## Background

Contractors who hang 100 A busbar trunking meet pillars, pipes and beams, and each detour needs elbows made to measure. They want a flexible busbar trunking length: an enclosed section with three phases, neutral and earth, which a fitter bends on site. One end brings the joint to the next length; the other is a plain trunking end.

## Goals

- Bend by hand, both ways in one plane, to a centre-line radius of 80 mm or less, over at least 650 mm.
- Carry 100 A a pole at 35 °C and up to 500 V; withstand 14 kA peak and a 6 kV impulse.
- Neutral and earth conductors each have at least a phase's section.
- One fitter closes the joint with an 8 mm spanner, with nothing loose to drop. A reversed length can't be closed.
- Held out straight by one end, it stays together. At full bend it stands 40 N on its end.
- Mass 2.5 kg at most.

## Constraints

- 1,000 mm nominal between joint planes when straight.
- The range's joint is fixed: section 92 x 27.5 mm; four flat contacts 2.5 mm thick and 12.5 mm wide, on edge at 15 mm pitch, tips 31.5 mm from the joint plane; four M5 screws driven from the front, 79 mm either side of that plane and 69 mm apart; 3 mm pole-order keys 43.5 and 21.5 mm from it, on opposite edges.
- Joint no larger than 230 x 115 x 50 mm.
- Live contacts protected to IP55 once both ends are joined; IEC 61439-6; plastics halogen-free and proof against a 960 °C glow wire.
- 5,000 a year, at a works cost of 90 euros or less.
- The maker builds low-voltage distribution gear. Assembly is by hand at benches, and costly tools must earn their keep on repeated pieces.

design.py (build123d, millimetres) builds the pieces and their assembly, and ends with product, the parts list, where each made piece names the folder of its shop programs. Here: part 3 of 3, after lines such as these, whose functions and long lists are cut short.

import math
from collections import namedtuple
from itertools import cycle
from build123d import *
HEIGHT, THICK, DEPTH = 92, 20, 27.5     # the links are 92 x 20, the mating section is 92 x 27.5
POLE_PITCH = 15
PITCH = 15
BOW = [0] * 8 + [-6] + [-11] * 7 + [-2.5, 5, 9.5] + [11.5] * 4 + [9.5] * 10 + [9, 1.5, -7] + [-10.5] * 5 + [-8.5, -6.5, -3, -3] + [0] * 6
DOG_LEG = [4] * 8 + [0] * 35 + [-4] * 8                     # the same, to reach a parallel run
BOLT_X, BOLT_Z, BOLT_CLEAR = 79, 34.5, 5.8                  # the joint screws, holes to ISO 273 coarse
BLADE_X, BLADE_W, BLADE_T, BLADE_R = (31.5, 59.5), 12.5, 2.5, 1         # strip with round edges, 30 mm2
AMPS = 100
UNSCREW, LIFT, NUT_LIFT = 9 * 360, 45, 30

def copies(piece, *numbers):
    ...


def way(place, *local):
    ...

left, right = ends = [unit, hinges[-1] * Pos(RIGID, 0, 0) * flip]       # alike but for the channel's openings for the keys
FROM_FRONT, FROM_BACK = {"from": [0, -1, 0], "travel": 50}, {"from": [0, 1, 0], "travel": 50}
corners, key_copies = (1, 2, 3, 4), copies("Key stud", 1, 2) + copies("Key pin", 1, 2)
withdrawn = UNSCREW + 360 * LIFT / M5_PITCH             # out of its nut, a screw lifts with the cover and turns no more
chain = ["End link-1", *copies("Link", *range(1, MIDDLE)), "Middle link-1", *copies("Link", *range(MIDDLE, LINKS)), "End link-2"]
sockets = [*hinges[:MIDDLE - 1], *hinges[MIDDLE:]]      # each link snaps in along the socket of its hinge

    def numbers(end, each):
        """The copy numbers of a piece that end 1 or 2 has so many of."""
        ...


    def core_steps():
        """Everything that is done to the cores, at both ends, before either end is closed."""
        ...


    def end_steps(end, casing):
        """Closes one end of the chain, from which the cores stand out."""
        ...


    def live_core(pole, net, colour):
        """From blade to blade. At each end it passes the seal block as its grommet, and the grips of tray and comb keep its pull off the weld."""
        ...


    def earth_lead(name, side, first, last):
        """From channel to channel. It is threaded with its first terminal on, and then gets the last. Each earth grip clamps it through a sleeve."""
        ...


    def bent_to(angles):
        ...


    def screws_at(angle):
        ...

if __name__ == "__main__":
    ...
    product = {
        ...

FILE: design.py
        # Supply: the neighbouring length, 230 to 500 V, 50/60 Hz, 100 A, protected by the run's feeder breaker. There is no motor, heater or sensor.
        # N, L1, L2, L3, 100 A each: bridge, blade, a fine-stranded core of 25 mm2 in tear-resistant silicone, and the blade of the open end.
        # PE: cover and back plate, joint screws and spacers, back strap, channel, two terminals and two cores of 16 mm2, which carry fault current only.
        # Each core is one length of cable in a lane of its own; its stripped ends are drawn as pieces
        "harnesses": [
            live_core(1, "N", "blue"), live_core(2, "L1", "brown"), live_core(3, "L2", "black"), live_core(4, "L3", "grey"),
            earth_lead("Upper earth lead", 1, first=1, last=4), earth_lead("Lower earth lead", -1, first=2, last=3),
        ],
        # The live cores, dusted with talc, are drawn through the straight chain before the end links are slipped over their ends.
        # Each earth lead is drawn through by its bare end, until that stands clear of the far hood to be crimped and sleeved.
        # A wire in the first terminal's tapped hole draws it back, and the terminals' feet are then pulled through the seal blocks' collars.
        # The live cores stand 47 out of both seal blocks, where the welder has room
        "order": [
            {"put": [chain[1]]},
            *[{"put": [name], "from": way(mouth, 1, 0, 0), "travel": 2 * PITCH} for name, mouth in zip(chain[2:], sockets)],
            {"put": [chain[0]], "from": way(left, -1, 0, 0), "travel": 2 * PITCH},
            *core_steps(),
            *end_steps(1, "Left channel-1"),
            *end_steps(2, "Right channel-1"),
            {"group": "back", "steps": [{"put": ["Back plate-1"]}, {"put": copies("Weld nut", *corners), **FROM_BACK}, {"put": key_copies, **FROM_BACK},
                                        {"put": copies("Back trim", 1, 2), **FROM_BACK}, {"put": ["Back gasket-1"], **FROM_FRONT}]},
            {"put": ["@back"], **FROM_BACK},
            {"put": copies("Key nut", 1, 2), **FROM_FRONT},
            *[{"group": f"bridge {pole}", "steps": [{"put": copies("Bridge plate", *numbers(pole, 2))},
                                                    {"put": copies("Jaw spring", *numbers(pole, 2)), **FROM_FRONT}]} for pole in corners],
            {"group": "cover", "steps": [{"put": ["Bridge carrier-1"]}, *[{"put": [f"@bridge {pole}"], **FROM_FRONT} for pole in corners],
                                         *[{"put": [copy], **FROM_FRONT} for copy in ("Carrier lid-1", "Cover-1", "Bridge housing-1")],
                                         {"put": copies("Cover trim", 1, 2), **FROM_FRONT}, {"put": ["Cover gasket-1"], **FROM_BACK},
                                         {"put": copies("Conical washer", *corners), **FROM_FRONT}, {"put": copies("Joint screw", *corners), **FROM_FRONT},
                                         {"put": copies("Retaining ring", *corners), **FROM_BACK}]},
            {"put": ["@cover"], **FROM_FRONT},
        ],

        "show": [
            {"move": bent_to([0] * len(BOW)), "seconds": 1.3},
            {"move": bent_to(DOG_LEG), "seconds": 1},
            {"move": bent_to(BOW), "seconds": 1.3},
            {"move": screws_at(UNSCREW), "seconds": 0.7},
            {"move": {"cover": LIFT, **screws_at(withdrawn)}, "seconds": 0.9},
            {"move": {"cover": 0, **screws_at(UNSCREW)}, "seconds": 0.7},
            {"move": screws_at(0), "seconds": 0.5},
        ],
        "stands": False,
        "mounted": ["Left channel-1"],                      # the neighbouring lengths hold both ends by their joints
        "part_of": "busbar trunking run",
        # IP55 holds once both ends are joined. All bare live metal lies inside the joints' gaskets, and each earth contact inside its seal block.
        # The links and hoods are not sealed, and hold only insulation and the sleeved, closed barrels of the earth terminals.
        # The joint screws pass outside that room, each through a spacer that it clamps between the straps.
        "spec": {"volts": 500, "amps": AMPS, "hz": 50, "ka": 2.8, "bil_kv": 6, "watts_lost": 30, "cooling": "AN", "ip": 55,
                 "grams": 1520,
                 "mates": [["Right channel-1", f"trunking end {HEIGHT} x {DEPTH}"], ["Blade-5", f"blades {BLADE_T} at {POLE_PITCH}"],
                           ["Bridge plate-1", f"jaws {BLADE_T} at {POLE_PITCH}"], *[[copy, f"holes {2 * BOLT_Z:g}"] for copy in ("Earth strap-2", "Back plate-1")]],
                 "swap": {"pull": [0, -1, 0], "grip": "Cover-1", "release": "four captive screws", "live": False, "tools": True}},
    }
